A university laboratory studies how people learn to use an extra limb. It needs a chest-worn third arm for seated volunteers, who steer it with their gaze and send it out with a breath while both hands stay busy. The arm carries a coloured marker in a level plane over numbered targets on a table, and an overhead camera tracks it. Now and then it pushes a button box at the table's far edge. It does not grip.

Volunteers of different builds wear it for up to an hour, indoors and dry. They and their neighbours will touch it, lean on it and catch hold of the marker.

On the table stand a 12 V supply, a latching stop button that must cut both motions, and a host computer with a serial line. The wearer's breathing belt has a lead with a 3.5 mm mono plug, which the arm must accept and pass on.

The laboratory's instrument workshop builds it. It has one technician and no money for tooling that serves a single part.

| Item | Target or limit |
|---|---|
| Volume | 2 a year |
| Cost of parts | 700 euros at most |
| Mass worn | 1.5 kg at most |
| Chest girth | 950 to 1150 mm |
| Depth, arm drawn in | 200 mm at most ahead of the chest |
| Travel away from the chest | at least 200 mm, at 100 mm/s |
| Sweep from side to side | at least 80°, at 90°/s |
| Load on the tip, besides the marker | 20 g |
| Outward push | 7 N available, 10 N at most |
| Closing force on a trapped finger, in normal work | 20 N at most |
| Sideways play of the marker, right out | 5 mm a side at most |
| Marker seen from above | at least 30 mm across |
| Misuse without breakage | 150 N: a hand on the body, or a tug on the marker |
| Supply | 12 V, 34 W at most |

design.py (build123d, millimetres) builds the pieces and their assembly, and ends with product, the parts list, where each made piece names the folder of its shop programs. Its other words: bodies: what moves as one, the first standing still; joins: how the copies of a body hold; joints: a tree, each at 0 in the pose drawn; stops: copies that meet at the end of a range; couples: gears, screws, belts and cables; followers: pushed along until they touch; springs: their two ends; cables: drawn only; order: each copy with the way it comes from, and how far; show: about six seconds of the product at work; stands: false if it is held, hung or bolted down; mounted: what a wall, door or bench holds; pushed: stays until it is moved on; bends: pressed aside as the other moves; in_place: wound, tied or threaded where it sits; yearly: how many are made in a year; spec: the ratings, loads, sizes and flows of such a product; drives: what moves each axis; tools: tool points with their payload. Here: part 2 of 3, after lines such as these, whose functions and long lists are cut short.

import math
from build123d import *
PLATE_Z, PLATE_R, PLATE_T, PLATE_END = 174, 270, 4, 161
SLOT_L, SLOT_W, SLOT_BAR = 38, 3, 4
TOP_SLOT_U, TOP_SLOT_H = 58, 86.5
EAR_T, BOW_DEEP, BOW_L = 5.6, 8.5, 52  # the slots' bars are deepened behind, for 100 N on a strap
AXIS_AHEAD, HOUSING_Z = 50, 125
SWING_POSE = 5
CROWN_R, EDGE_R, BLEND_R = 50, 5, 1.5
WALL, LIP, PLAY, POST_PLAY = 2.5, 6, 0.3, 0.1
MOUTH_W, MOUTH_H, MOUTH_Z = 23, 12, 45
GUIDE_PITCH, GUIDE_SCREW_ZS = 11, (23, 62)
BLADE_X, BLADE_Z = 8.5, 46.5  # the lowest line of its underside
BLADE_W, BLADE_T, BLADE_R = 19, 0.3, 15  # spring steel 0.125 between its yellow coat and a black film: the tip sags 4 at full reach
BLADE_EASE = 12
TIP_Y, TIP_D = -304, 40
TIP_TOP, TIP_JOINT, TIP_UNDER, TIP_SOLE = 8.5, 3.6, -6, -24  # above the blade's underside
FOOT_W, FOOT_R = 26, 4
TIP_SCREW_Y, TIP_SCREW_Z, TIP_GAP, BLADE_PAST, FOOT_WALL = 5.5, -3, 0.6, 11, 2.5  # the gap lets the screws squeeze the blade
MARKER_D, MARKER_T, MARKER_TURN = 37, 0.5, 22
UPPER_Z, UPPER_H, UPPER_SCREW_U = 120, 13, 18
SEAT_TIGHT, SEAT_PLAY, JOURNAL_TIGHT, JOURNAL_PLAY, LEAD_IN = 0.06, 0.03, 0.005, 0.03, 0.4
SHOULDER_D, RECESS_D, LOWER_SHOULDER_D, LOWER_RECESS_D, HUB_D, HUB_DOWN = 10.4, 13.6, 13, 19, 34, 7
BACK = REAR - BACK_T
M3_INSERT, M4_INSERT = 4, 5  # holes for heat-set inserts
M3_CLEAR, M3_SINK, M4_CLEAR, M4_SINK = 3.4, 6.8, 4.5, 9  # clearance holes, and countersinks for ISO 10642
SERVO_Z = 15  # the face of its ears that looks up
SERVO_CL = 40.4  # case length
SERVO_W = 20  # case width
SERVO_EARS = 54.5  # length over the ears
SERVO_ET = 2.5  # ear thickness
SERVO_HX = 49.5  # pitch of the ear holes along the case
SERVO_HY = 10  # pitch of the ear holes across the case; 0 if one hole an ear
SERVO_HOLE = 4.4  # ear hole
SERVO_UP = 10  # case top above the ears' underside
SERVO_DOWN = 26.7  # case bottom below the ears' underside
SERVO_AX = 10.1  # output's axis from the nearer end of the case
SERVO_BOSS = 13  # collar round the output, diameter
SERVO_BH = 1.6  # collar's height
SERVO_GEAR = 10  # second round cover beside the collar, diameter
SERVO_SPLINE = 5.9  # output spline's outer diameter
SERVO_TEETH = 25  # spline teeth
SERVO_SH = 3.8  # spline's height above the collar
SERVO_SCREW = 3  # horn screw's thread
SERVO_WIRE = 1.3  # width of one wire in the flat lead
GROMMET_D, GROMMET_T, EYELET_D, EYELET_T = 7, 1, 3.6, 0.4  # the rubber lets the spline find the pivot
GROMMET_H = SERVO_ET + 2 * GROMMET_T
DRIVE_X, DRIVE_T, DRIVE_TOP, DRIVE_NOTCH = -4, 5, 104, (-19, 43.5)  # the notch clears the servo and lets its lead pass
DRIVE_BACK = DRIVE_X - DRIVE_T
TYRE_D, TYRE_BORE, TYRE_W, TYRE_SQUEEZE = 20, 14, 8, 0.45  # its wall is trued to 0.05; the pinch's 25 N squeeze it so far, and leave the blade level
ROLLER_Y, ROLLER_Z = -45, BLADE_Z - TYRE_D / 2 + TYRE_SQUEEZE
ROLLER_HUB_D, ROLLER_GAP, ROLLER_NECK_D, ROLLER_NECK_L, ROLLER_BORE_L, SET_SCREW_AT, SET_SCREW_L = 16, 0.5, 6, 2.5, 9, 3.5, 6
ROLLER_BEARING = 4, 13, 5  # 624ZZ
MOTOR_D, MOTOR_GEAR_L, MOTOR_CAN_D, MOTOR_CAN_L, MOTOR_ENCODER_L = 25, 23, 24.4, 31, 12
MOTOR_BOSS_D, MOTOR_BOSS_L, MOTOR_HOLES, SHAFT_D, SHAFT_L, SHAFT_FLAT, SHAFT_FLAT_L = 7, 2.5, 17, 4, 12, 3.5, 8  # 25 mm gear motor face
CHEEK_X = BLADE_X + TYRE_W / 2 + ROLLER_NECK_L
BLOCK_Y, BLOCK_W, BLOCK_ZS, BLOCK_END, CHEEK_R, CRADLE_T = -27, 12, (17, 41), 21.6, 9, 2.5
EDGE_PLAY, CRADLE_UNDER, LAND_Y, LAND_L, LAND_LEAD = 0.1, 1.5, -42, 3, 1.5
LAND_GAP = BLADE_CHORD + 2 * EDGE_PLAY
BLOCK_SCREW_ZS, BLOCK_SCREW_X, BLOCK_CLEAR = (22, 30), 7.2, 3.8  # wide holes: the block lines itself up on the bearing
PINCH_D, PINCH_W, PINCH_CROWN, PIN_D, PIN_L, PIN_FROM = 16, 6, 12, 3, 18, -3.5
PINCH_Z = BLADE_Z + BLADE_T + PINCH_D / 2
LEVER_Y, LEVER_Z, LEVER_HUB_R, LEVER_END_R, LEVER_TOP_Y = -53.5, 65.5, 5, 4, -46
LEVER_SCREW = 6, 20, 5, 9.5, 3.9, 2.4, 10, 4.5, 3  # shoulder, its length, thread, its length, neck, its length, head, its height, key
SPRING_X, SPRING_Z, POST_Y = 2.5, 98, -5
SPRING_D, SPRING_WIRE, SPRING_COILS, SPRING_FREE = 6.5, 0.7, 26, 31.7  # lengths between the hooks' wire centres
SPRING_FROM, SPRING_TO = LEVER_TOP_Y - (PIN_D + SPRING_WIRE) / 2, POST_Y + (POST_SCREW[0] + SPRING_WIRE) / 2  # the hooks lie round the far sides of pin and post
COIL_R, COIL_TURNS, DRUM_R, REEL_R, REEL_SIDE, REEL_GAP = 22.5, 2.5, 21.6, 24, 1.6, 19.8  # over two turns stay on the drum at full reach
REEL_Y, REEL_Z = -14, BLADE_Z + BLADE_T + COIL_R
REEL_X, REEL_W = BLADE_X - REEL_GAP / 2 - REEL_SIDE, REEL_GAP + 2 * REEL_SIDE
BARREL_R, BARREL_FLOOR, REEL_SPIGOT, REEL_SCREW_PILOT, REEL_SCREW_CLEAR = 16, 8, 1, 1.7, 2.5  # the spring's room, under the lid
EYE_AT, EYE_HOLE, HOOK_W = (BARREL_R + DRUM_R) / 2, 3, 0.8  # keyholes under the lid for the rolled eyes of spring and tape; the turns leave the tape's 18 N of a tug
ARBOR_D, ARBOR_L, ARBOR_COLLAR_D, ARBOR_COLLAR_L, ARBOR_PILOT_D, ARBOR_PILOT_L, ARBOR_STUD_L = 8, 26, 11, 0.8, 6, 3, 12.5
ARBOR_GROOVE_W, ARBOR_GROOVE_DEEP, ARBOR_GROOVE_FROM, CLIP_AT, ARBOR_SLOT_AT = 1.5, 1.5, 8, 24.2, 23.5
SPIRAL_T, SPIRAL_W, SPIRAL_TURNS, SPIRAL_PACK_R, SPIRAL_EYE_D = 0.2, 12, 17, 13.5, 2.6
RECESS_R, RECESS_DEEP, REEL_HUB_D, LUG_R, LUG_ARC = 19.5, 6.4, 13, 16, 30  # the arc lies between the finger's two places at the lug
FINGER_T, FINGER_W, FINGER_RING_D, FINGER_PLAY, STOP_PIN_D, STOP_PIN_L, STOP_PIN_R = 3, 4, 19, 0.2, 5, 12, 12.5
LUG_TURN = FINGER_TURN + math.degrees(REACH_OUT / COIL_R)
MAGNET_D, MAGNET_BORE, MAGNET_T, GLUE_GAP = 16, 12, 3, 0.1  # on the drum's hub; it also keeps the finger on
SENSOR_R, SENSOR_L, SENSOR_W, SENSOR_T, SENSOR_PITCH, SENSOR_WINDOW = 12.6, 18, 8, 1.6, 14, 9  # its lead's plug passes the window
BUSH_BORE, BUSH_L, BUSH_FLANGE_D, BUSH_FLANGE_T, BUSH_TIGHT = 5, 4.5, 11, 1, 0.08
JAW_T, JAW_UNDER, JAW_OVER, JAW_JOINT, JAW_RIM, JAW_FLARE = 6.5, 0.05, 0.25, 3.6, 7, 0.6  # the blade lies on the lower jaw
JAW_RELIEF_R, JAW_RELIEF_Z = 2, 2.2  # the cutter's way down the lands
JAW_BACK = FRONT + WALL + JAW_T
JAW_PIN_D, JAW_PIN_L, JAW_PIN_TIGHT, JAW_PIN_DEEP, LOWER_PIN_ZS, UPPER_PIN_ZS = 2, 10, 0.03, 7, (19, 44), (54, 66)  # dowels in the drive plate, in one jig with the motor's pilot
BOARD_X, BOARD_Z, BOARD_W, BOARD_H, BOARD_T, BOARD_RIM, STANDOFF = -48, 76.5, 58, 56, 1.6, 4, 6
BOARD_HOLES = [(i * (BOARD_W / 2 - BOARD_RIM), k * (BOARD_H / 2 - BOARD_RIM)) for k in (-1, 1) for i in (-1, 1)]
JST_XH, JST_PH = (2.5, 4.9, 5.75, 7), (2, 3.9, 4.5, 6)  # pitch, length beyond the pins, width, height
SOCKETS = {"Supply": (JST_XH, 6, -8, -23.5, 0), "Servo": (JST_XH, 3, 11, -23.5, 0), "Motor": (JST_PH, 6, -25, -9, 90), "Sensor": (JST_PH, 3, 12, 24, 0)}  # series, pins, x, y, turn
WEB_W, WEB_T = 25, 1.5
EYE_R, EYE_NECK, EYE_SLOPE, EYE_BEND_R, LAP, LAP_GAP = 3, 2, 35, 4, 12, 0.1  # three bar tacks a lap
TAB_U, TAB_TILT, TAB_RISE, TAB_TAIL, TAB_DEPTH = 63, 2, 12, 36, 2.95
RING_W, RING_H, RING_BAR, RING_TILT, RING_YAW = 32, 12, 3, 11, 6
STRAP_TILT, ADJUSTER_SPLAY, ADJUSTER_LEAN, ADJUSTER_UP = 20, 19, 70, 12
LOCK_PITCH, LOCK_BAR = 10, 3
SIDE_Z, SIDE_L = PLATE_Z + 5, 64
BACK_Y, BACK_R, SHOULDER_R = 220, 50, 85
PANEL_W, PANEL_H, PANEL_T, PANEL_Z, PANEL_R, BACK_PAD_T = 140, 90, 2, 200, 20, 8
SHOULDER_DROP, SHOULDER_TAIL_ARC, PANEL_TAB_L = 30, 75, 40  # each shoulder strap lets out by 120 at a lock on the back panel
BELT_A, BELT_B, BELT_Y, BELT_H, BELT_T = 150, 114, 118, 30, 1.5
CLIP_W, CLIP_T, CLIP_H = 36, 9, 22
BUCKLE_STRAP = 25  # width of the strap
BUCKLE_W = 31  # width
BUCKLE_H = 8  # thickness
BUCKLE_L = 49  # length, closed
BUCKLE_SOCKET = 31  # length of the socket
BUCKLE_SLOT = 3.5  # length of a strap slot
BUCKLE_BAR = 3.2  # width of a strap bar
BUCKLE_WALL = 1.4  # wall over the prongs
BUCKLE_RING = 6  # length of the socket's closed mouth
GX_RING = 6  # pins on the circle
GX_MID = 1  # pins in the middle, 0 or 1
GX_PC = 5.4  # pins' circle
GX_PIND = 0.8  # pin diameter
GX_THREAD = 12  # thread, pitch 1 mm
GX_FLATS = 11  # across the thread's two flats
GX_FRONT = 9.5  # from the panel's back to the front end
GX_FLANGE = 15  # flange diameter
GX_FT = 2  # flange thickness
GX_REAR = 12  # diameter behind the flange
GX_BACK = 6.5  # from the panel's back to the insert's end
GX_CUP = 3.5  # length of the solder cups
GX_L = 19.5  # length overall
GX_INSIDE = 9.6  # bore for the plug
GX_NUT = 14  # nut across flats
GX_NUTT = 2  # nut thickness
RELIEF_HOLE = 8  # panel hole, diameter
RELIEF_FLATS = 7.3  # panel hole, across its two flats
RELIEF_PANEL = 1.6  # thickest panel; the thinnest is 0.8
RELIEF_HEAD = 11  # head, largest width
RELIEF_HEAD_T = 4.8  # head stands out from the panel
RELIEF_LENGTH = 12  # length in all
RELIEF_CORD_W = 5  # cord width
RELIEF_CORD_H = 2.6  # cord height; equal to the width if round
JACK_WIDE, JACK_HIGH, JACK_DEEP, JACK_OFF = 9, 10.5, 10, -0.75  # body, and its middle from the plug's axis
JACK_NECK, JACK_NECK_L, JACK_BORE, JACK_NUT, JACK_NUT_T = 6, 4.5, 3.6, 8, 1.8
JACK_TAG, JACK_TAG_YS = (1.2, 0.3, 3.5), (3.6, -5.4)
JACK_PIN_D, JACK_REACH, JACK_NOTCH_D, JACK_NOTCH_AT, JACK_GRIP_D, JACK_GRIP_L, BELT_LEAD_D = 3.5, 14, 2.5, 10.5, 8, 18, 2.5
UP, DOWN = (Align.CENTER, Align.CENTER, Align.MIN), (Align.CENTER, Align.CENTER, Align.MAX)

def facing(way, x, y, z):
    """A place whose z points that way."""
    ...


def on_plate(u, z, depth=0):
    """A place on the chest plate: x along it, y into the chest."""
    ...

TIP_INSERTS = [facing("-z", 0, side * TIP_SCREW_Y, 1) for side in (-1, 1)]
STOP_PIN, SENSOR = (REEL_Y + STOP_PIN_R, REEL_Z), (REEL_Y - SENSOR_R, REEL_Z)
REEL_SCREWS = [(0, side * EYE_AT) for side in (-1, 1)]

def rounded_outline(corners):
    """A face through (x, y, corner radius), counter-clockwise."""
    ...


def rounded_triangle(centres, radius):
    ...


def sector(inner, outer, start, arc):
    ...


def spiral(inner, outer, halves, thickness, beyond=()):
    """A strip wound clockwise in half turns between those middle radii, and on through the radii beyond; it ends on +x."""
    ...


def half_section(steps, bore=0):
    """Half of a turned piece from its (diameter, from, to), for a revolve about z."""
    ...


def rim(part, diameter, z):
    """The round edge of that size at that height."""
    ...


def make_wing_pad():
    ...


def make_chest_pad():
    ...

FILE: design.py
def make_roller_block():  # carries the roller's outer bearing and the blade's rear guide
    bore, outside, width = ROLLER_BEARING
    rear, flat = BLOCK_Y - BLOCK_W / 2 + CRADLE_T, BLADE_W / 2 + PLAY
    half = [(LAND_GAP / 2, LAND_Y), (LAND_GAP / 2, LAND_Y + LAND_L), (flat, LAND_Y + LAND_L + LAND_LEAD), (flat, rear)]
    with BuildPart() as block:
        with BuildSketch(Plane.YZ.offset(DRIVE_X)):
            with Locations((BLOCK_Y, sum(BLOCK_ZS) / 2)):
                RectangleRounded(BLOCK_W, BLOCK_ZS[1] - BLOCK_ZS[0], 1.5)
        extrude(amount=BLOCK_END - DRIVE_X)
        with BuildSketch(Plane.YZ.offset(CHEEK_X)):
            with Locations((ROLLER_Y, ROLLER_Z)):
                Circle(CHEEK_R)
            Polygon((ROLLER_Y - 5, ROLLER_Z - 7), (BLOCK_Y - BLOCK_W / 2 + 2, BLOCK_ZS[0]), (BLOCK_Y, BLOCK_ZS[0]), (BLOCK_Y, BLOCK_ZS[1]), (ROLLER_Y, BLOCK_ZS[1]), align=None)
        extrude(amount=BLOCK_END - CHEEK_X)
        with BuildPart():  # the cradle reaches forward over the roller, to where the tape has its full curve
            with Locations((DRIVE_X, LAND_Y, BLOCK_ZS[1] - 2)):
                Box(BLOCK_END - DRIVE_X, rear - LAND_Y, BLADE_Z + JAW_JOINT - BLOCK_ZS[1] + 2, align=(Align.MIN, Align.MIN, Align.MIN))
            with Locations(facing("-x", CHEEK_X, ROLLER_Y, ROLLER_Z)):
                Cylinder(TYRE_D / 2 + ROLLER_GAP, CHEEK_X - DRIVE_X, align=UP, mode=Mode.SUBTRACT)
            with BuildSketch(Plane.XY.offset(BLADE_Z - CRADLE_UNDER)):
                with Locations((BLADE_X, 0)):
                    Polygon(*half, *[(-x, y) for x, y in half[::-1]], align=None)
            extrude(amount=CRADLE_UNDER + JAW_JOINT, mode=Mode.SUBTRACT)
        with Locations(facing("-x", CHEEK_X, ROLLER_Y, ROLLER_Z)):
            CounterSinkHole((outside + SEAT_PLAY) / 2, outside / 2 + LEAD_IN, width, 90)
            Hole(outside / 2 - 1.5, 2 * width)
        with Locations(*[facing("+x", BLOCK_END, BLOCK_Y, z) for z in BLOCK_SCREW_ZS]):
            CounterBoreHole(BLOCK_CLEAR / 2, 6.5 / 2, BLOCK_END - BLOCK_SCREW_X, BLOCK_END - DRIVE_X)
    return block.part


def make_pinch_lever():
    x0, width = DRIVE_X + PLAY, LEVER_SCREW[1] - 2 * PLAY
    with BuildPart() as lever:
        with BuildSketch(Plane.YZ.offset(x0)):
            add(rounded_triangle([(LEVER_Y, LEVER_Z), (ROLLER_Y, PINCH_Z), (LEVER_TOP_Y, SPRING_Z)], LEVER_END_R))
            with Locations((LEVER_Y, LEVER_Z)):
                Circle(LEVER_HUB_R)
            with Locations((ROLLER_Y, PINCH_Z), (LEVER_TOP_Y, SPRING_Z)):
                Circle(PIN_D / 2, mode=Mode.SUBTRACT)
        extrude(amount=width)
        with Locations(facing("+x", x0 + width, LEVER_Y, LEVER_Z)):
            CounterSinkHole(LEVER_SCREW[0] / 2 + 0.1, LEVER_SCREW[0] / 2 + 0.1 + LEAD_IN, width, 90)
        with Locations(facing("+x", BLADE_X, ROLLER_Y, PINCH_Z)):  # fork for the roller
            Cylinder(PINCH_D / 2 + 0.5, PINCH_W + 2 * PLAY, mode=Mode.SUBTRACT)
        with Locations((SPRING_X, LEVER_TOP_Y, SPRING_Z)):  # fork for the spring's hook
            Box(SPRING_D + 1, 4 * LEVER_END_R, 2 * LEVER_END_R + 1, mode=Mode.SUBTRACT)
    return lever.part


PINCH_EDGE_D = PINCH_D - 2 * (PINCH_CROWN - math.sqrt(PINCH_CROWN ** 2 - PINCH_W ** 2 / 4))
PINCH_BORE = PIN_D + 0.1


def make_pinch_roller():  # crowned to lie in the blade's hollow
    with BuildPart() as roller:
        with BuildSketch(Plane.XZ):
            with BuildLine():
                crown = ThreePointArc((PINCH_EDGE_D / 2, -PINCH_W / 2), (PINCH_D / 2, 0), (PINCH_EDGE_D / 2, PINCH_W / 2))
                Polyline(crown @ 1, (PINCH_BORE / 2, PINCH_W / 2), (PINCH_BORE / 2, -PINCH_W / 2), crown @ 0)
            make_face()
        revolve(axis=Axis.Z)
    return roller.part


def make_pinch_spring():  # from hook to hook
    with BuildPart() as spring:
        revolve(half_section([(SPRING_D, 0, SPRING_TO - SPRING_FROM)], SPRING_D - 2 * SPRING_WIRE), Axis.Z)
    return spring.part


ARBOR_STEPS = [
    (5, -ARBOR_STUD_L, -ARBOR_PILOT_L - 1.6),  # M5
    (3.9, -ARBOR_PILOT_L - 1.6, -ARBOR_PILOT_L),
    (ARBOR_PILOT_D, -ARBOR_PILOT_L, 0),
    (ARBOR_COLLAR_D, 0, ARBOR_COLLAR_L),
    (ARBOR_D, ARBOR_COLLAR_L, CLIP_AT),
    (6, CLIP_AT, CLIP_AT + 0.8),  # groove for DIN 6799 size 6
    (ARBOR_D, CLIP_AT + 0.8, ARBOR_L),
]


def make_reel_arbor():  # brass, since the magnet turns round it
    with BuildPart() as arbor:
        revolve(half_section(ARBOR_STEPS), Axis.Z)
        chamfer(rim(arbor, ARBOR_D, ARBOR_L) + rim(arbor, 5, -ARBOR_STUD_L), LEAD_IN)
        with BuildSketch(Plane.YZ.offset(ARBOR_D / 2 - ARBOR_GROOVE_DEEP)):  # takes the spiral spring's inner hook
            SlotCenterPoint((0, ARBOR_L), (0, ARBOR_GROOVE_FROM), ARBOR_GROOVE_W)
        extrude(amount=ARBOR_D, mode=Mode.SUBTRACT)
        with BuildSketch(Plane.YZ):  # for the screwdriver that winds the spring, and holds the arbor against its nut
            SlotCenterPoint((0, ARBOR_L), (0, ARBOR_SLOT_AT), ARBOR_GROOVE_W)
        extrude(amount=ARBOR_D, both=True, mode=Mode.SUBTRACT)
    return arbor.part


def make_reel_drum():
    top, finger = REEL_SIDE + REEL_GAP, MAGNET_T
    with BuildPart() as drum:
        revolve(half_section([(2 * REEL_R, 0, REEL_SIDE), (2 * DRUM_R, REEL_SIDE, top)], ARBOR_D + PLAY), Axis.Z)
        # the recess for stop and sensor, round a hub that carries the finger and the magnet
        Cylinder(RECESS_R, RECESS_DEEP, align=UP, mode=Mode.SUBTRACT)
        revolve(half_section([(MAGNET_BORE - GLUE_GAP, 0, finger), (REEL_HUB_D, finger, RECESS_DEEP)], ARBOR_D + PLAY), Axis.Z)
        with BuildSketch(Plane.XY.offset(finger)):  # the lug: each flank lies flat on the finger
            flanks = [[Vector(r, side * FINGER_W / 2).rotate(Axis.Z, turn) for r in (LUG_R, RECESS_R + 1)] for side, turn in ((1, LUG_TURN), (-1, LUG_TURN + LUG_ARC))]
            Polygon(*flanks[0], *flanks[1][::-1], align=None)
        extrude(amount=RECESS_DEEP - finger)
        with BuildSketch(Plane.XY.offset(BARREL_FLOOR)):  # the spring's barrel, and the keyholes: the spring's opens inward, the tape's outward
            Circle(BARREL_R)
            with Locations((EYE_AT, 0), (-EYE_AT, 0)):
                Circle(EYE_HOLE / 2)
                Rectangle(DRUM_R - BARREL_R, HOOK_W, align=(Align.MAX, Align.CENTER))
        extrude(amount=top - BARREL_FLOOR, mode=Mode.SUBTRACT)
        with Locations(*[(x, y, top) for x, y in REEL_SCREWS]):
            Hole(REEL_SCREW_PILOT / 2, 6)
        chamfer(rim(drum, ARBOR_D + PLAY, 0) + rim(drum, MAGNET_BORE - GLUE_GAP, 0), LEAD_IN)
    return drum.part


def make_reel_lid():
    spigot = 2 * BARREL_R - 0.2
    with BuildPart() as lid:
        revolve(half_section([(2 * REEL_R, 0, REEL_SIDE), (spigot, REEL_SIDE, REEL_SIDE + REEL_SPIGOT)], ARBOR_D + PLAY), Axis.Z)
        chamfer(rim(lid, spigot, REEL_SIDE + REEL_SPIGOT) + rim(lid, ARBOR_D + PLAY, REEL_SIDE + REEL_SPIGOT), LEAD_IN)
        with Locations(*REEL_SCREWS):
            Hole(REEL_SCREW_CLEAR / 2)
    return lid.part


def make_stop_finger():
    with BuildPart() as finger:
        with BuildSketch() as outline:
            Circle(FINGER_RING_D / 2)
            Rectangle(RECESS_R - 0.5, FINGER_W, align=(Align.MIN, Align.CENTER))
            fillet(outline.vertices().filter_by(lambda v: 0 < v.X < FINGER_RING_D / 2 and abs(v.Y) > 1), 1)
            Circle(REEL_HUB_D / 2 + FINGER_PLAY, mode=Mode.SUBTRACT)
        extrude(amount=FINGER_T)
    return finger.part


SPIRAL_IN, SPIRAL_OUT, SPIRAL_FROM = ARBOR_D / 2 + 0.3, BARREL_R - 0.3, BARREL_FLOOR + 0.2
SPIRAL_HOOK_IN, SPIRAL_HOOK_OUT = ARBOR_D / 2 - ARBOR_GROOVE_DEEP, EYE_AT - SPIRAL_EYE_D / 2


def make_reel_spring():  # keeps the coil tight; its outer end is rolled to an eye
    with BuildPart() as spring:
        with BuildSketch():
            add(spiral(SPIRAL_IN, SPIRAL_PACK_R, 2 * SPIRAL_TURNS - 1, SPIRAL_T, [SPIRAL_OUT]))
            with Locations((SPIRAL_HOOK_IN, 0)):
                Rectangle(SPIRAL_IN + SPIRAL_T / 2 - SPIRAL_HOOK_IN, SPIRAL_T, align=(Align.MIN, Align.MIN))
            with Locations((SPIRAL_OUT - SPIRAL_T / 2, 0)):
                Rectangle(EYE_AT - SPIRAL_OUT, SPIRAL_T, align=(Align.MIN, Align.MAX))
            with Locations((EYE_AT, 0)):
                Circle(SPIRAL_EYE_D / 2)
                Circle(SPIRAL_EYE_D / 2 - SPIRAL_T, mode=Mode.SUBTRACT)
        extrude(amount=SPIRAL_W)
    return spring.part


JAW_SEAT = DRIVE_X - BLADE_X
LOWER_JAW_END, UPPER_JAW_END = GUIDE_SCREW_ZS[0] - JAW_RIM - BLADE_Z, GUIDE_SCREW_ZS[1] + JAW_RIM - BLADE_Z
LOWER_JAW_R, UPPER_JAW_R = BLADE_R + JAW_UNDER, BLADE_R - BLADE_T - JAW_OVER
LOWER_JAW_HOLES, UPPER_JAW_HOLES = ([(side * GUIDE_PITCH / 2, z - BLADE_Z) for side in (-1, 1)] for z in GUIDE_SCREW_ZS)
LOWER_JAW_PINS, UPPER_JAW_PINS = ([facing("-x", JAW_SEAT, z - BLADE_Z, JAW_T / 2) for z in zs] for zs in (LOWER_PIN_ZS, UPPER_PIN_ZS))


def jaw(outline, holes, pins):
    """Its rear edges are chamfered, to lead the blade in."""
    with BuildPart() as block:
        extrude(outline, amount=JAW_T)
        chamfer(block.edges().group_by(Axis.Z)[0], JAW_FLARE)
        with Locations(*holes):  # M2.5
            Hole(2.5 / 2)
        with Locations(*pins):
            Hole((JAW_PIN_D - JAW_PIN_TIGHT) / 2, JAW_PIN_DEEP)
    return block.part


def make_lower_jaw():  # the blade runs between the two jaws, just behind the cover's mouth
    with BuildSketch() as outline:
        add(rounded_outline([(JAW_SEAT, LOWER_JAW_END, 2), (MOUTH_W / 2, LOWER_JAW_END, 2), (MOUTH_W / 2, JAW_JOINT, 0), (JAW_SEAT, JAW_JOINT, 0)]))
        with BuildSketch(mode=Mode.SUBTRACT):  # the blade's bed, between the lands for its edges
            with Locations((0, BLADE_R)):
                Circle(LOWER_JAW_R)
            Rectangle(LAND_GAP - 2 * JAW_RELIEF_R, 2 * BLADE_R, mode=Mode.INTERSECT)
            for side in (-1, 1):
                x = side * (LAND_GAP / 2 - JAW_RELIEF_R)
                SlotCenterPoint((x, BLADE_R / 2), (x, JAW_RELIEF_Z), 2 * JAW_RELIEF_R)
    return jaw(outline.sketch, LOWER_JAW_HOLES, LOWER_JAW_PINS)


def make_upper_jaw():
    with BuildSketch() as outline:
        with Locations((0, BLADE_R)):
            Circle(UPPER_JAW_R)
        Rectangle(MOUTH_W, 2 * JAW_JOINT, mode=Mode.INTERSECT)
        add(rounded_outline([(JAW_SEAT, JAW_JOINT, 0), (MOUTH_W / 2, JAW_JOINT, 0), (MOUTH_W / 2, UPPER_JAW_END, 2), (JAW_SEAT, UPPER_JAW_END, 2)]))
    return jaw(outline.sketch, UPPER_JAW_HOLES, UPPER_JAW_PINS)


# ---------------------------------------------------------------- blade and tip
def blade_section(y, radius):
    """Across the blade at y, hollow side up; the origin lies on the lowest line of its underside."""
    arc = math.degrees(BLADE_W / radius)
    return Plane.XZ.offset(-y) * Pos(0, radius) * sector(radius - BLADE_T, radius, 270 - arc / 2, arc)


def make_blade():  # the straight run of the tape; what is drawn in goes onto the coil
    with BuildPart() as blade:
        extrude(blade_section(REEL_Y - BLADE_EASE, BLADE_R), amount=REEL_Y - BLADE_EASE - TIP_Y + BLADE_PAST, dir=(0, -1, 0))
        loft([blade_section(REEL_Y - BLADE_EASE, BLADE_R), blade_section(REEL_Y - BLADE_EASE / 2, 2.5 * BLADE_R), blade_section(REEL_Y, 100 * BLADE_R)])
        with Locations(*[(0, TIP_Y + side * TIP_SCREW_Y) for side in (-1, 1)]):  # its only holes, inside the tip, where it never bends
            Hole(3.2 / 2, JAW_JOINT)
    return blade.part


def make_blade_coil():  # the rest of the same tape, hooked into the drum
    with BuildPart() as coil:
        extrude(spiral(DRUM_R + BLADE_T / 2, COIL_R + BLADE_T / 2, round(2 * COIL_TURNS), BLADE_T), amount=BLADE_W / 2, both=True)
        with BuildSketch(Plane.XY.offset(SPIRAL_FROM - REEL_W / 2)):  # its tongue is annealed and rolled to an eye
            with Locations((-EYE_AT, 0)):
                Rectangle(DRUM_R + BLADE_T - EYE_AT, BLADE_T, align=(Align.MAX, Align.MAX))
                Circle(SPIRAL_EYE_D / 2)
                Circle(SPIRAL_EYE_D / 2 - BLADE_T, mode=Mode.SUBTRACT)
        extrude(amount=SPIRAL_W)
    return coil.part


def make_tip_cap():
    with BuildPart() as cap:
        with BuildSketch(Plane.XZ.offset(TIP_D / 2)):  # the pad that presses into the blade's hollow
            with Locations((0, BLADE_R)):
                Circle(BLADE_R - BLADE_T)
        extrude(amount=-TIP_D)
        Cylinder(TIP_D / 2, TIP_JOINT, align=UP, mode=Mode.INTERSECT)
        with BuildSketch(Plane.XY.offset(TIP_JOINT)):
            Circle(TIP_D / 2)
        extrude(amount=TIP_TOP - TIP_JOINT)
        fillet(cap.edges().group_by(Axis.Z)[-1], BLEND_R)
        with Locations(*TIP_INSERTS):
            Hole(M3_INSERT / 2, 5.5)
    return cap.part


def make_tip_foot():
    with BuildPart() as foot:
        with BuildSketch(Plane.XY.offset(TIP_UNDER)):
            Circle(TIP_D / 2)
        extrude(amount=TIP_JOINT - TIP_UNDER - TIP_GAP)
        chamfer(foot.edges().group_by(Axis.Z)[0], 1)
        with BuildSketch(Plane.XY.offset(TIP_SOLE)):
            RectangleRounded(FOOT_W, FOOT_W, FOOT_R)
        extrude(amount=TIP_UNDER - TIP_SOLE)
        fillet(foot.edges().filter_by(lambda e: abs(e.center().Z - TIP_UNDER) < 0.01 and e.length < FOOT_W), BLEND_R)
        chamfer(foot.edges().group_by(Axis.Z)[0], 1)
        with BuildSketch(Plane.XY.offset(TIP_SOLE)):  # hollow, to spare the blade
            RectangleRounded(FOOT_W - 2 * FOOT_WALL, FOOT_W - 2 * FOOT_WALL, FOOT_R - FOOT_WALL)
        extrude(amount=TIP_SCREW_Z - TIP_SOLE, mode=Mode.SUBTRACT)
        with BuildSketch(Plane.XZ.offset(TIP_D / 2)):  # the blade's bed runs through, and shows in front as a curved slit
            with Locations((0, BLADE_R)):
                Circle(BLADE_R)
        extrude(amount=-TIP_D, mode=Mode.SUBTRACT)
        with Locations(*TIP_INSERTS):
            Hole(M3_CLEAR / 2, 2 * TIP_JOINT)
    return foot.part


def make_marker():
    with BuildPart() as marker:
        with BuildSketch():
            RegularPolygon(MARKER_D / 2, 8)
        extrude(amount=MARKER_T)
    return marker.part


# ---------------------------------------------------------------- electrics
def make_controller_board():
    with BuildPart() as board:
        with BuildSketch():
            Rectangle(BOARD_W, BOARD_H)
            with Locations(*BOARD_HOLES):
                Circle(3.2 / 2, mode=Mode.SUBTRACT)
        extrude(amount=BOARD_T)
    return board.part


def make_jst_socket(series, pins):
    pitch, beyond, width, height = series
    length = (pins - 1) * pitch + beyond
    with BuildPart() as socket:
        Box(length, width, height, align=UP)
        with Locations((0, 0, 1.5)):
            Box(length - 1.4, width - 1.4, height, align=UP, mode=Mode.SUBTRACT)
        with Locations((0, width / 2, 2.5)):  # keyway
            Box(pitch, width, height, align=UP, mode=Mode.SUBTRACT)
    return socket.part


def make_jst_plug(series, pins):
    pitch, beyond, width, height = series
    length = (pins - 1) * pitch + beyond
    with BuildPart() as plug:
        with Locations((0, 0, 1.5)):
            Box(length - 1.37, width - 1.4, height - 1.5, align=UP)
        with Locations((0, 0, height)):
            Box(length, width - 1.4, 2, align=UP)
        with Locations((0, width / 4, 3)):  # key
            Box(pitch - 0.2, width / 2, height - 3, align=UP)
        with Locations((0, 0, height + 2)):
            with GridLocations(pitch, 1, pins, 1):
                Box(pitch - 0.7, pitch - 0.5, 1, align=DOWN, mode=Mode.SUBTRACT)
    return plug.part


MOTOR_L = MOTOR_GEAR_L + MOTOR_CAN_L + MOTOR_ENCODER_L
ENCODER_SOCKET = facing("-x", -8, 0, MOTOR_ENCODER_L / 2 - MOTOR_L - JST_PH[2] / 2) * Rot(0, 0, 90)


def make_gear_motor():  # its face on z = 0
    can, socket = -MOTOR_GEAR_L - MOTOR_CAN_L, make_jst_socket(*SOCKETS["Motor"][:2])
    with BuildPart() as motor:
        revolve(half_section([(14, -MOTOR_L, can - 6), (MOTOR_D - 2, can - 6, can - 4), (10, can - 4, can), (MOTOR_CAN_D, can, -MOTOR_GEAR_L), (MOTOR_D, -MOTOR_GEAR_L, 0), (MOTOR_BOSS_D, 0, MOTOR_BOSS_L)]), Axis.Z)
        with Locations(ENCODER_SOCKET):
            add(socket)
        with Locations((0, 0, MOTOR_BOSS_L)):
            Hole(SHAFT_D / 2 + 0.03, 8)
        with Locations(*[(0, side * MOTOR_HOLES / 2) for side in (-1, 1)]):  # M3
            Hole(3 / 2, 5)
    return motor.part


def make_gear_motor_shaft():
    with BuildPart() as shaft:
        revolve(half_section([(SHAFT_D, MOTOR_BOSS_L - 8, SHAFT_L)]), Axis.Z)
        chamfer(rim(shaft, SHAFT_D, SHAFT_L), 0.3)
        with Locations((0, SHAFT_FLAT, SHAFT_L)):
            Box(SHAFT_D, SHAFT_D, SHAFT_FLAT_L, align=DOWN, mode=Mode.SUBTRACT)
    return shaft.part


def make_reel_sensor():  # reads the angle of the magnet on the reel, from beside its rim
    with BuildPart() as sensor:
        with BuildSketch():
            RectangleRounded(SENSOR_L, SENSOR_W, 1)
            with GridLocations(SENSOR_PITCH, 1, 2, 1):
                Circle(2.2 / 2, mode=Mode.SUBTRACT)
        extrude(amount=SENSOR_T)
        with Locations((0, SENSOR_W / 4, SENSOR_T)):
            Box(3, 3, 1, align=UP)
    return sensor.part


def make_lead_bush():  # lines the sensor's window; slit, to go round the lead once its plug is through
    with BuildPart() as bush:
        revolve(half_section([(BUSH_FLANGE_D, -BUSH_FLANGE_T, 0), (SENSOR_WINDOW + BUSH_TIGHT, 0, BUSH_L)], BUSH_BORE), Axis.Z)
        chamfer(rim(bush, SENSOR_WINDOW + BUSH_TIGHT, BUSH_L), LEAD_IN)
        Box(BUSH_FLANGE_D, PLAY, 2 * DRIVE_T, align=(Align.MIN, Align.CENTER, Align.CENTER), mode=Mode.SUBTRACT)
    return bush.part


def make_breathing_belt():  # elastic, with a zigzag coil whose inductance follows the breath
    with BuildPart() as belt:
        with BuildSketch():
            Ellipse(BELT_A, BELT_B)
            Ellipse(BELT_A - BELT_T, BELT_B - BELT_T, mode=Mode.SUBTRACT)
        extrude(amount=BELT_H)
    return belt.part


def make_belt_clip():
    with BuildPart() as clip:
        with BuildSketch(Plane.XZ.offset(BELT_B + CLIP_T)):
            with Locations((0, BELT_H / 2)):
                RectangleRounded(CLIP_W, CLIP_H, 5)
        extrude(amount=-CLIP_T - 3)
        fillet(clip.faces().sort_by(Axis.Y)[0].edges(), 2)
        with BuildSketch():
            Ellipse(BELT_A, BELT_B)
        extrude(amount=BELT_H, mode=Mode.SUBTRACT)
    return clip.part


# ---------------------------------------------------------------- standard parts
def hex_key(across, z):
    with BuildSketch(Plane.XY.offset(z), mode=Mode.PRIVATE) as key:
        RegularPolygon(across / 2, 6, major_radius=False)
    return key.sketch


def make_cap_screw(d, length):  # ISO 4762
    head, key = {3: (5.5, 2.5), 4: (7, 3)}[d]
    with BuildPart() as screw:
        revolve(half_section([(d, -length, 0), (head, 0, d)]), Axis.Z)
        chamfer(rim(screw, d, -length) + rim(screw, head, d), d / 10)
        extrude(hex_key(key, d), amount=-0.55 * d, mode=Mode.SUBTRACT)
    return screw.part


def make_countersunk_screw(d, length):  # ISO 10642
    head, key = {3: (6.72, 2), 4: (8.96, 2.5)}[d]
    with BuildPart() as screw:
        with BuildSketch(Plane.XZ):
            Polygon((0, -length), (0.4 * d, -length), (d / 2, 0.1 * d - length), (d / 2, (d - head) / 2), (head / 2, 0), (0, 0), align=None)
        revolve(axis=Axis.Z)
        extrude(hex_key(key, 0), amount=-0.44 * d, mode=Mode.SUBTRACT)
    return screw.part


def make_pan_screw(d, length, head, height):  # ISO 7045, cross recess
    with BuildPart() as screw:
        revolve(half_section([(d, -length, 0), (head, 0, height)]), Axis.Z)
        fillet(rim(screw, head, height), 0.55 * height)
        chamfer(rim(screw, d, -length), 0.3)
        with Locations((0, 0, height), Location((0, 0, height), (0, 0, 90))):
            Box(head / 2, 0.6, 0.6 * height, align=DOWN, mode=Mode.SUBTRACT)
    return screw.part


def make_set_screw():  # ISO 4026 M3
    with BuildPart() as screw:
        Cylinder(3 / 2, SET_SCREW_L, align=DOWN)
        chamfer(rim(screw, 3, -SET_SCREW_L), 0.36)
        extrude(hex_key(1.5, 0), amount=-2.3, mode=Mode.SUBTRACT)
    return screw.part


def make_shoulder_screw(shoulder, length, thread, thread_l, neck, neck_l, head, head_h, key):
    with BuildPart() as screw:
        revolve(half_section([(thread, -thread_l, -neck_l), (neck, -neck_l, 0), (shoulder, 0, length), (head, length, length + head_h)]), Axis.Z)
        chamfer(rim(screw, thread, -thread_l) + rim(screw, head, length + head_h), 0.4)
        extrude(hex_key(key, length + head_h), amount=-head_h / 2, mode=Mode.SUBTRACT)
    return screw.part


def make_dowel(d, length):  # ISO 2338
    with BuildPart() as pin:
        Cylinder(d / 2, length, align=UP)
        chamfer(pin.edges().filter_by(GeomType.CIRCLE), d / 10)
    return pin.part

def make_ring(bore, outside, z0, z1):  # inserts, inner rings and the magnet
    with BuildPart() as ring:
        revolve(half_section([(outside, z0, z1)], bore), Axis.Z)
    return ring.part


def inner_ring_d(bore, outside):
    return bore + 0.32 * (outside - bore)


def make_inner_ring(bore, outside, width):
    return make_ring(bore, inner_ring_d(bore, outside), 0, width)


def make_outer_ring(bore, outside, width):  # with its balls and shields
    inside = inner_ring_d(bore, outside) + 0.1
    with BuildPart() as ring:
        revolve(half_section([(outside, 0, width)], inside), Axis.Z)
        with Locations((0, 0, 0), (0, 0, width)):
            Cylinder(outside / 2 - 1.2, 0.6, mode=Mode.SUBTRACT)
    return ring.part


def make_nut(thread, across, height, collar=0):
    with BuildPart() as nut:
        extrude(hex_key(across, 0), amount=height)
        if collar:
            Cylinder(0.47 * across, height + collar, align=UP)
        Hole(thread / 2)
    return nut.part


def make_grooved_pin():  # ISO 8745: three grooves, from z = 0 to its middle, raise ridges that grip a drilled hole
    with BuildPart() as pin:
        Cylinder(PIN_D / 2, PIN_L, align=UP)
        chamfer(pin.edges().filter_by(GeomType.CIRCLE), 0.3)
        with PolarLocations(PIN_D / 2, 3):
            Box(0.6, 0.25, PIN_L / 2, align=UP, mode=Mode.SUBTRACT)
    return pin.part


def make_e_clip():  # DIN 6799 size 6
    with BuildPart() as clip:
        with BuildSketch():
            Circle(12 / 2)
            Circle(6 / 2, mode=Mode.SUBTRACT)
            Rectangle(6, 5.3, align=(Align.MIN, Align.CENTER), mode=Mode.SUBTRACT)
            for start in (100, 200):
                add(sector(2, 4.4, start, 60), mode=Mode.SUBTRACT)
        extrude(amount=0.7)
    return clip.part


# ---------------------------------------------------------------- bought units, to their data sheets
def make_servo_case():
    mid = SERVO_AX - SERVO_CL / 2
    with BuildPart() as case:
        with Locations((mid, 0, (SERVO_UP - SERVO_DOWN) / 2)):
            Box(SERVO_CL, SERVO_W, SERVO_UP + SERVO_DOWN)
        fillet(case.edges().filter_by(Axis.Z), SERVO_W * 0.05)
        for z in (SERVO_UP - 0.28 * (SERVO_UP + SERVO_DOWN) * 0.5, 0.25 * SERVO_UP - 0.75 * SERVO_DOWN):  # seams between lid, middle and floor
            with BuildSketch(Plane.XY.offset(z)):
                with Locations((mid, 0)):
                    Rectangle(SERVO_CL + 1, SERVO_W + 1)
                    Rectangle(SERVO_CL - 0.5, SERVO_W - 0.5, mode=Mode.SUBTRACT)
            extrude(amount=0.25, mode=Mode.SUBTRACT)
        with BuildSketch():
            with Locations((mid, 0)):
                RectangleRounded(SERVO_EARS, SERVO_W, SERVO_W * 0.08)
                with Locations(*[(x, y) for x in (-SERVO_HX / 2, SERVO_HX / 2) for y in (-SERVO_HY / 2, SERVO_HY / 2)]):
                    Circle(SERVO_HOLE / 2, mode=Mode.SUBTRACT)
        extrude(amount=SERVO_ET)
        with Locations((0, 0, SERVO_UP + SERVO_BH / 2)):
            Cylinder(SERVO_BOSS / 2, SERVO_BH)
        with Locations((-SERVO_BOSS / 2 - SERVO_GEAR * 0.15, 0, SERVO_UP + SERVO_BH / 2)):
            Cylinder(SERVO_GEAR / 2, SERVO_BH)
        with Locations((0, 0, SERVO_UP + SERVO_BH)):
            Hole(SERVO_SPLINE / 2 + 0.2, 2)
        with Locations((SERVO_AX, 0, 4 - SERVO_DOWN)):
            Box(3, 3 * SERVO_WIRE + 0.6, SERVO_WIRE + 0.6, mode=Mode.SUBTRACT)  # where the lead comes out
    return case.part


def make_servo_output():
    low, top = SERVO_UP + SERVO_BH - 2, SERVO_UP + SERVO_BH + SERVO_SH
    with BuildPart() as output:
        with Locations((0, 0, (low + top) / 2)):
            Cylinder(SERVO_SPLINE / 2, top - low)
        with Locations((0, 0, top - SERVO_SH / 2 + 0.2)):
            with PolarLocations(SERVO_SPLINE / 2, SERVO_TEETH):
                Box(0.1 * SERVO_SPLINE, 1.3 * SERVO_SPLINE / SERVO_TEETH, SERVO_SH - 0.4, mode=Mode.SUBTRACT)  # between the teeth
        with Locations((0, 0, top)):
            Hole(SERVO_SCREW / 2, SERVO_SH + 1)
    return output.part


def make_servo_grommet():  # as squeezed, by a sixth
    with BuildPart() as grommet:
        revolve(half_section([(GROMMET_D, 0, GROMMET_T), (SERVO_HOLE, GROMMET_T, GROMMET_T + SERVO_ET), (GROMMET_D, GROMMET_T + SERVO_ET, GROMMET_H)], EYELET_D), Axis.Z)
    return grommet.part


def make_servo_eyelet():  # the screw clamps it, and not the rubber
    with BuildPart() as eyelet:
        revolve(half_section([(EYELET_D, 0, GROMMET_H), (GROMMET_D, GROMMET_H, GROMMET_H + EYELET_T)], 3.1), Axis.Z)
    return eyelet.part


def make_gx_shell():
    with BuildPart() as shell:
        with BuildSketch(Plane.XY.offset(-GX_BACK)):
            Circle(GX_REAR / 2)
        extrude(amount=GX_BACK)
        with BuildSketch(Plane.XY.offset(-GX_FT)):
            Circle(GX_FLANGE / 2)
        extrude(amount=GX_FT)
        with BuildSketch():
            Circle(GX_THREAD / 2)
        extrude(amount=GX_FRONT)
        chamfer(shell.faces().sort_by(Axis.Z)[-1].edges(), 0.4)
        with GridLocations(GX_FLATS + 1, 1, 2, 1):
            Box(1, GX_THREAD, GX_FRONT, align=UP, mode=Mode.SUBTRACT)
        Cylinder(GX_INSIDE / 2, 3 * GX_L, mode=Mode.SUBTRACT)
        with Locations((0, GX_INSIDE / 2, 0)):  # the slot for the plug's key
            Box(2.2, 1.2, GX_FRONT + 1, align=(Align.CENTER, Align.CENTER, Align.MIN), mode=Mode.SUBTRACT)
    return shell.part


def make_gx_insert():
    with BuildPart() as insert:
        with Locations((0, 0, -GX_BACK)):
            Cylinder(GX_INSIDE / 2 - 0.03, GX_BACK + 1, align=(Align.CENTER, Align.CENTER, Align.MIN))
        with PolarLocations(GX_PC / 2, GX_RING, start_angle=90 + 180 / GX_RING):
            Cylinder(GX_PIND / 2 + 0.03, 3 * GX_L, mode=Mode.SUBTRACT)
        if GX_MID:
            Cylinder(GX_PIND / 2 + 0.03, 3 * GX_L, mode=Mode.SUBTRACT)
    return insert.part


def make_gx_pins():
    with BuildPart() as pins:
        with BuildSketch(Plane.XY.offset(-GX_BACK - GX_CUP)) as ends:
            with PolarLocations(GX_PC / 2, GX_RING, start_angle=90 + 180 / GX_RING):
                Circle(GX_PIND / 2)
            if GX_MID:
                Circle(GX_PIND / 2)
        extrude(amount=GX_L - 2)
        chamfer(pins.faces().group_by(Axis.Z)[-1].edges(), 0.2 * GX_PIND)
        with BuildSketch(Plane.XY.offset(-GX_BACK - GX_CUP)):  # hollow ends for the solder
            with PolarLocations(GX_PC / 2, GX_RING, start_angle=90 + 180 / GX_RING):
                Circle(0.32 * GX_PIND)
            if GX_MID:
                Circle(0.32 * GX_PIND)
        extrude(amount=GX_CUP - 0.5, mode=Mode.SUBTRACT)
    return pins.part


def make_gx_nut():
    with BuildPart() as nut:
        with BuildSketch(Plane.XY.offset(2)):
            RegularPolygon(GX_NUT / 2, 6, major_radius=False)
            Circle(GX_THREAD / 2 + 0.04, mode=Mode.SUBTRACT)
        extrude(amount=GX_NUTT)
    return nut.part


def make_relief_bushing():
    tail, corner = RELIEF_LENGTH - RELIEF_HEAD_T, min(RELIEF_CORD_W, RELIEF_CORD_H) / 2 - 0.01
    with BuildPart() as bushing:
        Cylinder(RELIEF_HOLE / 2 - 0.1, RELIEF_PANEL + 0.1, align=(Align.CENTER, Align.CENTER, Align.MAX))
        with Locations((0, 0, -tail)):
            Cone(RELIEF_HOLE / 2 - 0.9, RELIEF_HOLE / 2 + 0.5, tail - RELIEF_PANEL - 0.1, align=(Align.CENTER, Align.CENTER, Align.MIN))  # snaps behind the panel
        Box(2 * RELIEF_HOLE, RELIEF_FLATS - 0.2, 2 * RELIEF_LENGTH, mode=Mode.INTERSECT)
        with BuildSketch():
            Circle(RELIEF_HEAD / 2)
            Rectangle(RELIEF_HEAD, RELIEF_FLATS + 2.4, mode=Mode.INTERSECT)
        extrude(amount=RELIEF_HEAD_T)
        fillet(bushing.faces().sort_by(Axis.Z)[-1].edges(), 0.8)
        with BuildSketch(Plane.XY.offset(-tail)):
            RectangleRounded(RELIEF_CORD_W, RELIEF_CORD_H, corner)
        extrude(amount=RELIEF_LENGTH, mode=Mode.SUBTRACT)
        for y, z in ((0.5, -tail), (-0.5, -0.35 * tail), (0.5, 0.4 * RELIEF_HEAD_T)):
            with BuildSketch(Plane.XY.offset(z)):
                with Locations((0, y)):
                    RectangleRounded(RELIEF_CORD_W, RELIEF_CORD_H, corner)
            extrude(amount=0.4 * tail, mode=Mode.SUBTRACT)  # what stays between are the ridges that bend and grip the cord
        with Locations((0, 0, -tail)):
            Box(2 * RELIEF_HOLE, 0.3, tail, align=(Align.CENTER, Align.CENTER, Align.MIN), mode=Mode.SUBTRACT)  # split between the halves
        with Locations((0, 0, 0)):
            Box(RELIEF_HEAD, 0.3, RELIEF_HEAD_T, align=(Align.MAX, Align.CENTER, Align.MIN), mode=Mode.SUBTRACT)  # the other side of the head is the hinge
    return bushing.part


def make_jack_socket():
    with BuildPart() as socket:
        with Locations((0, JACK_OFF)):
            Box(JACK_WIDE, JACK_HIGH, JACK_DEEP, align=DOWN)
        chamfer(socket.edges().filter_by(Axis.Z), 0.5)
        Cylinder(JACK_NECK / 2, JACK_NECK_L, align=UP)
        with Locations((0, 0, JACK_NECK_L)):
            CounterSinkHole(JACK_BORE / 2, JACK_BORE / 2 + 0.3, JACK_REACH + 0.1, 90)
        with Locations((0, -JACK_NOTCH_D / 2 - 0.05, JACK_NECK_L - JACK_NOTCH_AT)):  # the tip's spring contact
            Box(2, 1, 0.8, align=(Align.CENTER, Align.MAX, Align.CENTER))
        with Locations(*[(0, y, -JACK_DEEP) for y in JACK_TAG_YS]):
            Box(*JACK_TAG, align=DOWN)
    return socket.part


def make_jack_plug():  # its shoulder on z = 0
    notch = -JACK_NOTCH_AT - 0.5, -JACK_NOTCH_AT + 0.5
    with BuildPart() as plug:
        revolve(half_section([(JACK_PIN_D, -JACK_REACH, notch[0]), (JACK_NOTCH_D, *notch), (JACK_PIN_D, notch[1], 0), (JACK_GRIP_D, 0, JACK_GRIP_L)]), Axis.Z)
        chamfer(rim(plug, JACK_PIN_D, -JACK_REACH) + rim(plug, JACK_GRIP_D, JACK_GRIP_L), 1)
        chamfer(rim(plug, JACK_PIN_D, notch[0]), 0.4)
    return plug.part


def make_buckle_socket():
    deep = BUCKLE_SOCKET - 1.6 * BUCKLE_BAR - BUCKLE_SLOT  # the pocket for the prongs
    with BuildPart() as socket:
        with BuildSketch():
            with Locations((-BUCKLE_SOCKET / 2, 0)):
                RectangleRounded(BUCKLE_SOCKET, BUCKLE_W, 0.1 * BUCKLE_W)
            for side in (-1, 1):  # bays where fingers reach the prongs
                with Locations((-BUCKLE_RING - 0.45 * (deep - BUCKLE_RING), side * BUCKLE_W * 0.62)):
                    Ellipse(0.42 * (deep - BUCKLE_RING), 0.27 * BUCKLE_W, mode=Mode.SUBTRACT)
        extrude(amount=BUCKLE_H)
        with BuildSketch(Plane.XZ):  # side view: thinner towards the strap
            Polygon((0, 0), (0, BUCKLE_H), (-deep * 0.7, BUCKLE_H), (-BUCKLE_SOCKET, 0.72 * BUCKLE_H), (-BUCKLE_SOCKET, 0.28 * BUCKLE_H), (-deep * 0.7, 0), align=None)
        extrude(amount=BUCKLE_W, both=True, mode=Mode.INTERSECT)
        fillet(socket.faces().sort_by(Axis.Z)[-1].edges() + socket.faces().sort_by(Axis.Z)[0].edges(), 0.06 * BUCKLE_H)
        with Locations((-deep / 2, 0, BUCKLE_H / 2)):
            Box(deep, 0.84 * BUCKLE_W, BUCKLE_H - 2 * BUCKLE_WALL, mode=Mode.SUBTRACT)
        with Locations((-BUCKLE_RING - 0.43 * (deep - BUCKLE_RING), 0, BUCKLE_H / 2)):  # the windows at the sides
            Box(0.86 * (deep - BUCKLE_RING), BUCKLE_W + 1, BUCKLE_H - 2 * BUCKLE_WALL, mode=Mode.SUBTRACT)
        with Locations((-BUCKLE_SOCKET + BUCKLE_BAR + BUCKLE_SLOT / 2, 0)):
            Box(BUCKLE_SLOT, BUCKLE_STRAP + 1, 3 * BUCKLE_H, mode=Mode.SUBTRACT)
    return socket.part


def make_buckle_plug():
    tip, base = BUCKLE_SOCKET - 1.6 * BUCKLE_BAR - BUCKLE_SLOT - 1, BUCKLE_L - BUCKLE_SOCKET
    arm, thick = 0.42 * BUCKLE_W - 0.2, 0.09 * BUCKLE_W
    with BuildPart() as plug:
        with BuildSketch(Plane.XY.offset(BUCKLE_WALL + 0.2)):
            for side in (-1, 1):  # prongs, each with a shoulder behind the socket's mouth
                with BuildLine():
                    Polyline((1, side * (arm - thick)), (1, side * arm), (-BUCKLE_RING - 0.2, side * arm), (-BUCKLE_RING - 0.2, side * BUCKLE_W / 2))
                    Spline((-BUCKLE_RING - 0.2, side * BUCKLE_W / 2), (-0.5 * (BUCKLE_RING + tip), side * 0.47 * BUCKLE_W), (-tip, side * 0.24 * BUCKLE_W))
                    Polyline((-tip, side * 0.24 * BUCKLE_W), (-tip, side * 0.17 * BUCKLE_W), (-0.5 * (BUCKLE_RING + tip), side * (arm - thick)), (1, side * (arm - thick)))
                make_face()
            with Locations((1 - tip * 0.42, 0)):
                Rectangle(tip * 0.84, 0.12 * BUCKLE_W)  # the guide between them
        extrude(amount=BUCKLE_H - 2 * BUCKLE_WALL - 0.4)
        with BuildSketch(Plane.XZ):  # side view of the half that stays outside
            Polygon((0.1, 0), (0.1, BUCKLE_H), (0.2 * base, BUCKLE_H), (base, 0.7 * BUCKLE_H), (base, 0.3 * BUCKLE_H), (0.2 * base, 0), align=None)
        extrude(amount=BUCKLE_W / 2, both=True)
        fillet(plug.edges().group_by(Axis.X)[-1].filter_by(Axis.Z), 0.1 * BUCKLE_W)
        with Locations(*[(base - BUCKLE_BAR - BUCKLE_SLOT / 2 - k * (BUCKLE_BAR + BUCKLE_SLOT), 0) for k in (0, 1)]):
            Box(BUCKLE_SLOT, BUCKLE_STRAP + 1, 3 * BUCKLE_H, mode=Mode.SUBTRACT)
    return plug.part

# ---------------------------------------------------------------- harness
# A strap's course starts at (x, z, heading) and lists straight lengths and bends (degrees to the left, inner radius).
def stations(start, steps):
    """The middle of the webbing at the start and after each step."""
    x, z, heading = start
    out = [start]
    for step in steps:
        turn, radius = step if isinstance(step, tuple) else (0, 0)
        chord = 2 * (radius + WEB_T / 2) * abs(math.sin(math.radians(turn / 2))) if turn else step
        way = math.radians(heading + turn / 2)
        x, z, heading = x + chord * math.cos(way), z + chord * math.sin(way), heading + turn
        out.append((x, z, heading))
    return out


def webbing(start, steps):
    points = stations(start, steps)
    faces = [[Vector(x, z) + Vector(0, side * WEB_T / 2).rotate(Axis.Z, heading) for x, z, heading in points] for side in (-1, 1)]
    with BuildPart() as strap:
        with BuildSketch(Plane.XZ):
            with BuildLine():
                for face in faces:
                    for a, b, step, (_, _, heading) in zip(face, face[1:], steps, points):
                        if isinstance(step, tuple):
                            TangentArc(a, b, tangent=Vector(1, 0).rotate(Axis.Z, heading))
                        else:
                            Line(a, b)
                for end in (0, -1):
                    Line(faces[0][end], faces[1][end])
            make_face()
        extrude(amount=WEB_W / 2, both=True)
    return strap.part


def xz(x, z, heading=0):
    return Pos(x, 0, z) * Rot(0, -heading, 0)


def eye(lap=LAP, neck=EYE_NECK):
    """The steps of a bar-tacked loop, from its lap to the end of the turn round the bar."""
    slope = math.radians(EYE_SLOPE)
    ramp = (2 * EYE_R - LAP_GAP - (2 * EYE_BEND_R + WEB_T) * (1 - math.cos(slope))) / math.sin(slope)
    return [lap, (-EYE_SLOPE, EYE_BEND_R), ramp, (EYE_SLOPE, EYE_BEND_R), neck, (180, EYE_R)]


def from_eye(steps, place=Location(), neck=EYE_NECK):
    """A course that begins with a loop round that place and leaves it along x."""
    x, z, _ = stations((0, 0, 180), eye(neck=neck))[-1]
    start = place * xz(-x, -z - EYE_R - WEB_T / 2)
    along = start.x_axis.direction
    return (start.position.X, start.position.Z, 180 + math.degrees(math.atan2(along.Z, along.X))), eye(neck=neck) + steps


def over_shoulder(start, steps, depth, drop):
    """Ends a course that has come level on the shoulder: on to that depth behind its origin, and down the back."""
    return start, steps + [depth + stations(start, steps)[-1][1] - SHOULDER_R - WEB_T / 2, (-90, SHOULDER_R), drop]


def upright(side, point, tilt, yaw):
    """A strap's frame on that side: its x points up and leans outward, its z points forward."""
    return Pos(side * point.X, point.Y, point.Z) * Rot(0, 0, side * yaw) * Rot(0, side * tilt, 0) * Plane(origin=(0, 0, 0), x_dir=(0, 0, 1), z_dir=(0, -1, 0)).location


TAB_EYE = on_plate(TAB_U, PLATE_Z + TOP_SLOT_H + TAB_RISE, TAB_DEPTH).position
RING_LOW = TAB_EYE - Vector(0, 0, 0.5)
STRAP_EYE = (upright(1, RING_LOW, RING_TILT, RING_YAW) * Pos(RING_H - 0.5, 0, 0)).position
SIDE_EYE = on_plate(PLATE_END - SLOT_BAR / 2, SIDE_Z, PLATE_T / 2).position
SHOULDER_DEPTH = BACK_Y + WEB_T / 2 - STRAP_EYE.Y
SOCKET_BAR, PLUG_BAR = -BUCKLE_SOCKET + BUCKLE_BAR / 2, BUCKLE_L - BUCKLE_SOCKET - 1.5 * BUCKLE_BAR - BUCKLE_SLOT
BUCKLE_Y = SIDE_EYE.Y + SIDE_L - SOCKET_BAR
PLUG_WRAP_R, PLUG_WRAP_UP, PLUG_TAIL_Z = 2.6, 2.2, -3  # over the plug's middle bar and out under the outer one
BACK_LEG = BACK_Y - BACK_R - BUCKLE_Y - PLUG_BAR + PLUG_WRAP_R - WEB_T
BACK_RUN = 2 * (SIDE_EYE.X + PLUG_TAIL_Z - 1.5 * WEB_T - LAP_GAP - BACK_R)
TAIL_RUN, TAIL_R, TAIL_LEG = 80, BACK_R + WEB_T + LAP_GAP, BACK_LEG - 2 * PLUG_WRAP_R - WEB_T  # tails of 175 lie along the back: the girth lets out from 900 to 1200
PLUG_WRAP = [TAIL_RUN, (90, TAIL_R), TAIL_LEG, (-90, WEB_T), PLUG_WRAP_UP, (180, PLUG_WRAP_R), PLUG_WRAP_UP + WEB_T + LAP_GAP, (90, WEB_T)]

# The tab goes up behind the plate, over the ring's bar, down the front and back through the slot
TAB = (-TAB_TAIL, -EYE_R - WEB_T / 2, 0), [TAB_TAIL, (180, EYE_R), TAB_RISE - 1.5 * WEB_T, (90, WEB_T), 2 * EYE_R - 3 * WEB_T - LAP_GAP, (-90, WEB_T), TAB_TAIL - TAB_RISE - 1.5 * WEB_T]
SHOULDER_RUN = over_shoulder(*from_eye([25, (-50, 25), 10, (-40, 110)]), SHOULDER_DEPTH, SHOULDER_DROP)
SHOULDER_TAIL = eye(SHOULDER_DROP - stations((0, 0, 0), eye(0))[-2][0])[::-1] + [(SHOULDER_TAIL_ARC, SHOULDER_R + WEB_T + LAP_GAP), LAP]
SHOULDER = SHOULDER_RUN[0], SHOULDER_RUN[1] + SHOULDER_TAIL
REAR_LOCK = xz(*stations(*SHOULDER_RUN)[-1]) * Pos(0, 0, EYE_R + WEB_T / 2)
PANEL_TAB = from_eye([PANEL_TAB_L], REAR_LOCK * Pos(LOCK_PITCH, 0, 0))
ADJUSTER_RUN = (-7, -EYE_R - 1.5 * WEB_T, 0), [12, (-ADJUSTER_LEAN, 20), 50]
ADJUSTER = ADJUSTER_RUN[0], ADJUSTER_RUN[1] + eye(2 * LAP)[::-1]
LOCK = xz(*stations(*ADJUSTER_RUN)[-1]) * Pos(0, 0, EYE_R + WEB_T / 2)
STAY = over_shoulder(*from_eye([25, (ADJUSTER_LEAN - 90, 60)], LOCK * Pos(LOCK_PITCH, 0, 0)), SHOULDER_DEPTH - WEB_T, 20)
SIDE = from_eye([SIDE_L] + eye()[::-1], neck=BOW_DEEP - 1)
BACK_START = PLUG_WRAP_R + 2.5 * WEB_T + TAIL_LEG + TAIL_R, PLUG_TAIL_Z - TAIL_R - WEB_T / 2 - TAIL_RUN, 90
BACK_STRAP = BACK_START, PLUG_WRAP + [BACK_LEG, (-90, BACK_R), BACK_RUN, (-90, BACK_R), BACK_LEG] + PLUG_WRAP[::-1]


def make_strap_tab():
    return webbing(*TAB)


def make_shoulder_strap():
    return webbing(*SHOULDER)


def make_adjuster_strap():
    return webbing(*ADJUSTER)


def make_stay_strap():
    return webbing(*STAY)


def make_panel_tab():
    return webbing(*PANEL_TAB)


def make_side_strap():
    return webbing(*SIDE)


def make_back_strap():
    return webbing(*BACK_STRAP)


def make_back_panel():
    with BuildPart() as panel:
        with BuildSketch():
            RectangleRounded(PANEL_W, PANEL_H, PANEL_R)
        extrude(amount=PANEL_T)
    return panel.part


def make_back_pad():
    with BuildPart() as pad:
        with BuildSketch():
            RectangleRounded(PANEL_W - 10, PANEL_H - 10, PANEL_R - 5)
        extrude(amount=BACK_PAD_T)
    return pad.part


def make_strap_ring():
    with BuildPart() as ring:
        with BuildSketch():
            with Locations((RING_H / 2, 0)):
                RectangleRounded(RING_H + RING_BAR, RING_W + RING_BAR, RING_BAR + 0.5)
                RectangleRounded(RING_H - RING_BAR, RING_W - RING_BAR, 1.5, mode=Mode.SUBTRACT)
        extrude(amount=RING_BAR / 2, both=True)
        fillet(ring.faces().filter_by(Axis.Z).edges(), 0.4 * RING_BAR)
    return ring.part


def make_ladder_lock():  # the middle bar along the y axis, just on its +x side
    with BuildPart() as lock:
        with BuildSketch(Plane.XZ):
            add(rounded_outline([(-LOCK_PITCH - 7, -1, 1), (LOCK_PITCH + 2, -3, 2), (LOCK_PITCH + 2, 3, 2), (-LOCK_PITCH - 7, 5, 2)]))
        extrude(amount=WEB_W / 2 + 3, both=True)
        Box(6 * LOCK_PITCH, WEB_W + 1, 2 * LOCK_PITCH, mode=Mode.SUBTRACT)
        with Locations(*[facing("+y", x, 0, z) for x, z in ((-EYE_R + LOCK_BAR / 2 + 3, 0), (LOCK_PITCH - EYE_R + LOCK_BAR / 2, 0), (-LOCK_PITCH - 4, 1))]):
            Cylinder(LOCK_BAR / 2, WEB_W + 2)
    return lock.part

# ---------------------------------------------------------------- assembly
BASE = Pos(0, -AXIS_AHEAD, HOUSING_Z)
ARM = BASE * Rot(0, 0, SWING_POSE)
TIP = ARM * Pos(BLADE_X, TIP_Y, BLADE_Z)
BOARD = ARM * facing("-y", BOARD_X, BACK - STANDOFF, BOARD_Z)
ON_BOARD = {name: BOARD * Pos(x, y, BOARD_T) * Rot(0, 0, turn) for name, (_, _, x, y, turn) in SOCKETS.items()}
SIDES = (-1, 1)


def on_drive(x, y, z):
    """A place in the housing whose z points along the rollers' axes."""
    return ARM * facing("+x", x, y, z)


if __name__ == "__main__":
    motor, roller, reel = on_drive(DRIVE_BACK, ROLLER_Y, ROLLER_Z), on_drive(DRIVE_X + ROLLER_GAP, ROLLER_Y, ROLLER_Z), on_drive(REEL_X, REEL_Y, REEL_Z)
    arbor, jaws = on_drive(DRIVE_X, REEL_Y, REEL_Z), ARM * facing("-y", BLADE_X, JAW_BACK, BLADE_Z)
    servo, sensor = ARM * facing("-z", 0, 0, SERVO_Z), on_drive(DRIVE_X, *SENSOR)
    lower_bearing, upper_bearing = BASE * Pos(0, 0, -HUB_DOWN), BASE * Pos(0, 0, UPPER_Z)
    shoulders = [upright(side, STRAP_EYE, STRAP_TILT, 0) for side in SIDES]
    adjusters = [place * Pos(ADJUSTER_UP, 0, 0) * Rot(0, 0, -side * ADJUSTER_SPLAY) for place, side in zip(shoulders, SIDES)]
    wings = [Plane(origin=(side * SIDE_EYE.X, SIDE_EYE.Y, SIDE_Z), x_dir=(0, 1, 0), z_dir=(side, 0, 0)).location for side in SIDES]
    buckles = [place * Pos(SIDE_L - SOCKET_BAR, 0, 0) for place in wings]

    m3_insert, m4_insert, grommet, eyelet = make_ring(3, M3_INSERT, -4, 0), make_ring(4, M4_INSERT, -6, 0), make_servo_grommet(), make_servo_eyelet()
    m3x6, m3x8, m3x16, m4x12, jaw_pin = make_cap_screw(3, 6), make_cap_screw(3, 8), make_cap_screw(3, 16), make_cap_screw(4, 12), make_dowel(JAW_PIN_D, JAW_PIN_L)
    sunk_m3x8, sunk_m3x10, sunk_m4x10, nylon_screw = make_countersunk_screw(3, 8), make_countersunk_screw(3, 10), make_countersunk_screw(4, 10), make_pan_screw(2.5, 8, 5, 2.1)
    servo_screw, reel_screw, sensor_screw = make_pan_screw(2.9, 13, 5.5, 2.4), make_pan_screw(2.2, 6.5, 4.2, 1.8), make_pan_screw(2, 5, 4, 1.6)
    pad, wing_pad, pin, relief, motor_plug = make_chest_pad(), make_wing_pad(), make_grooved_pin(), make_relief_bushing(), make_jst_plug(*SOCKETS["Motor"][:2])
    tab, ring, shoulder, adjuster, lock, stay = make_strap_tab(), make_strap_ring(), make_shoulder_strap(), make_adjuster_strap(), make_ladder_lock(), make_stay_strap()
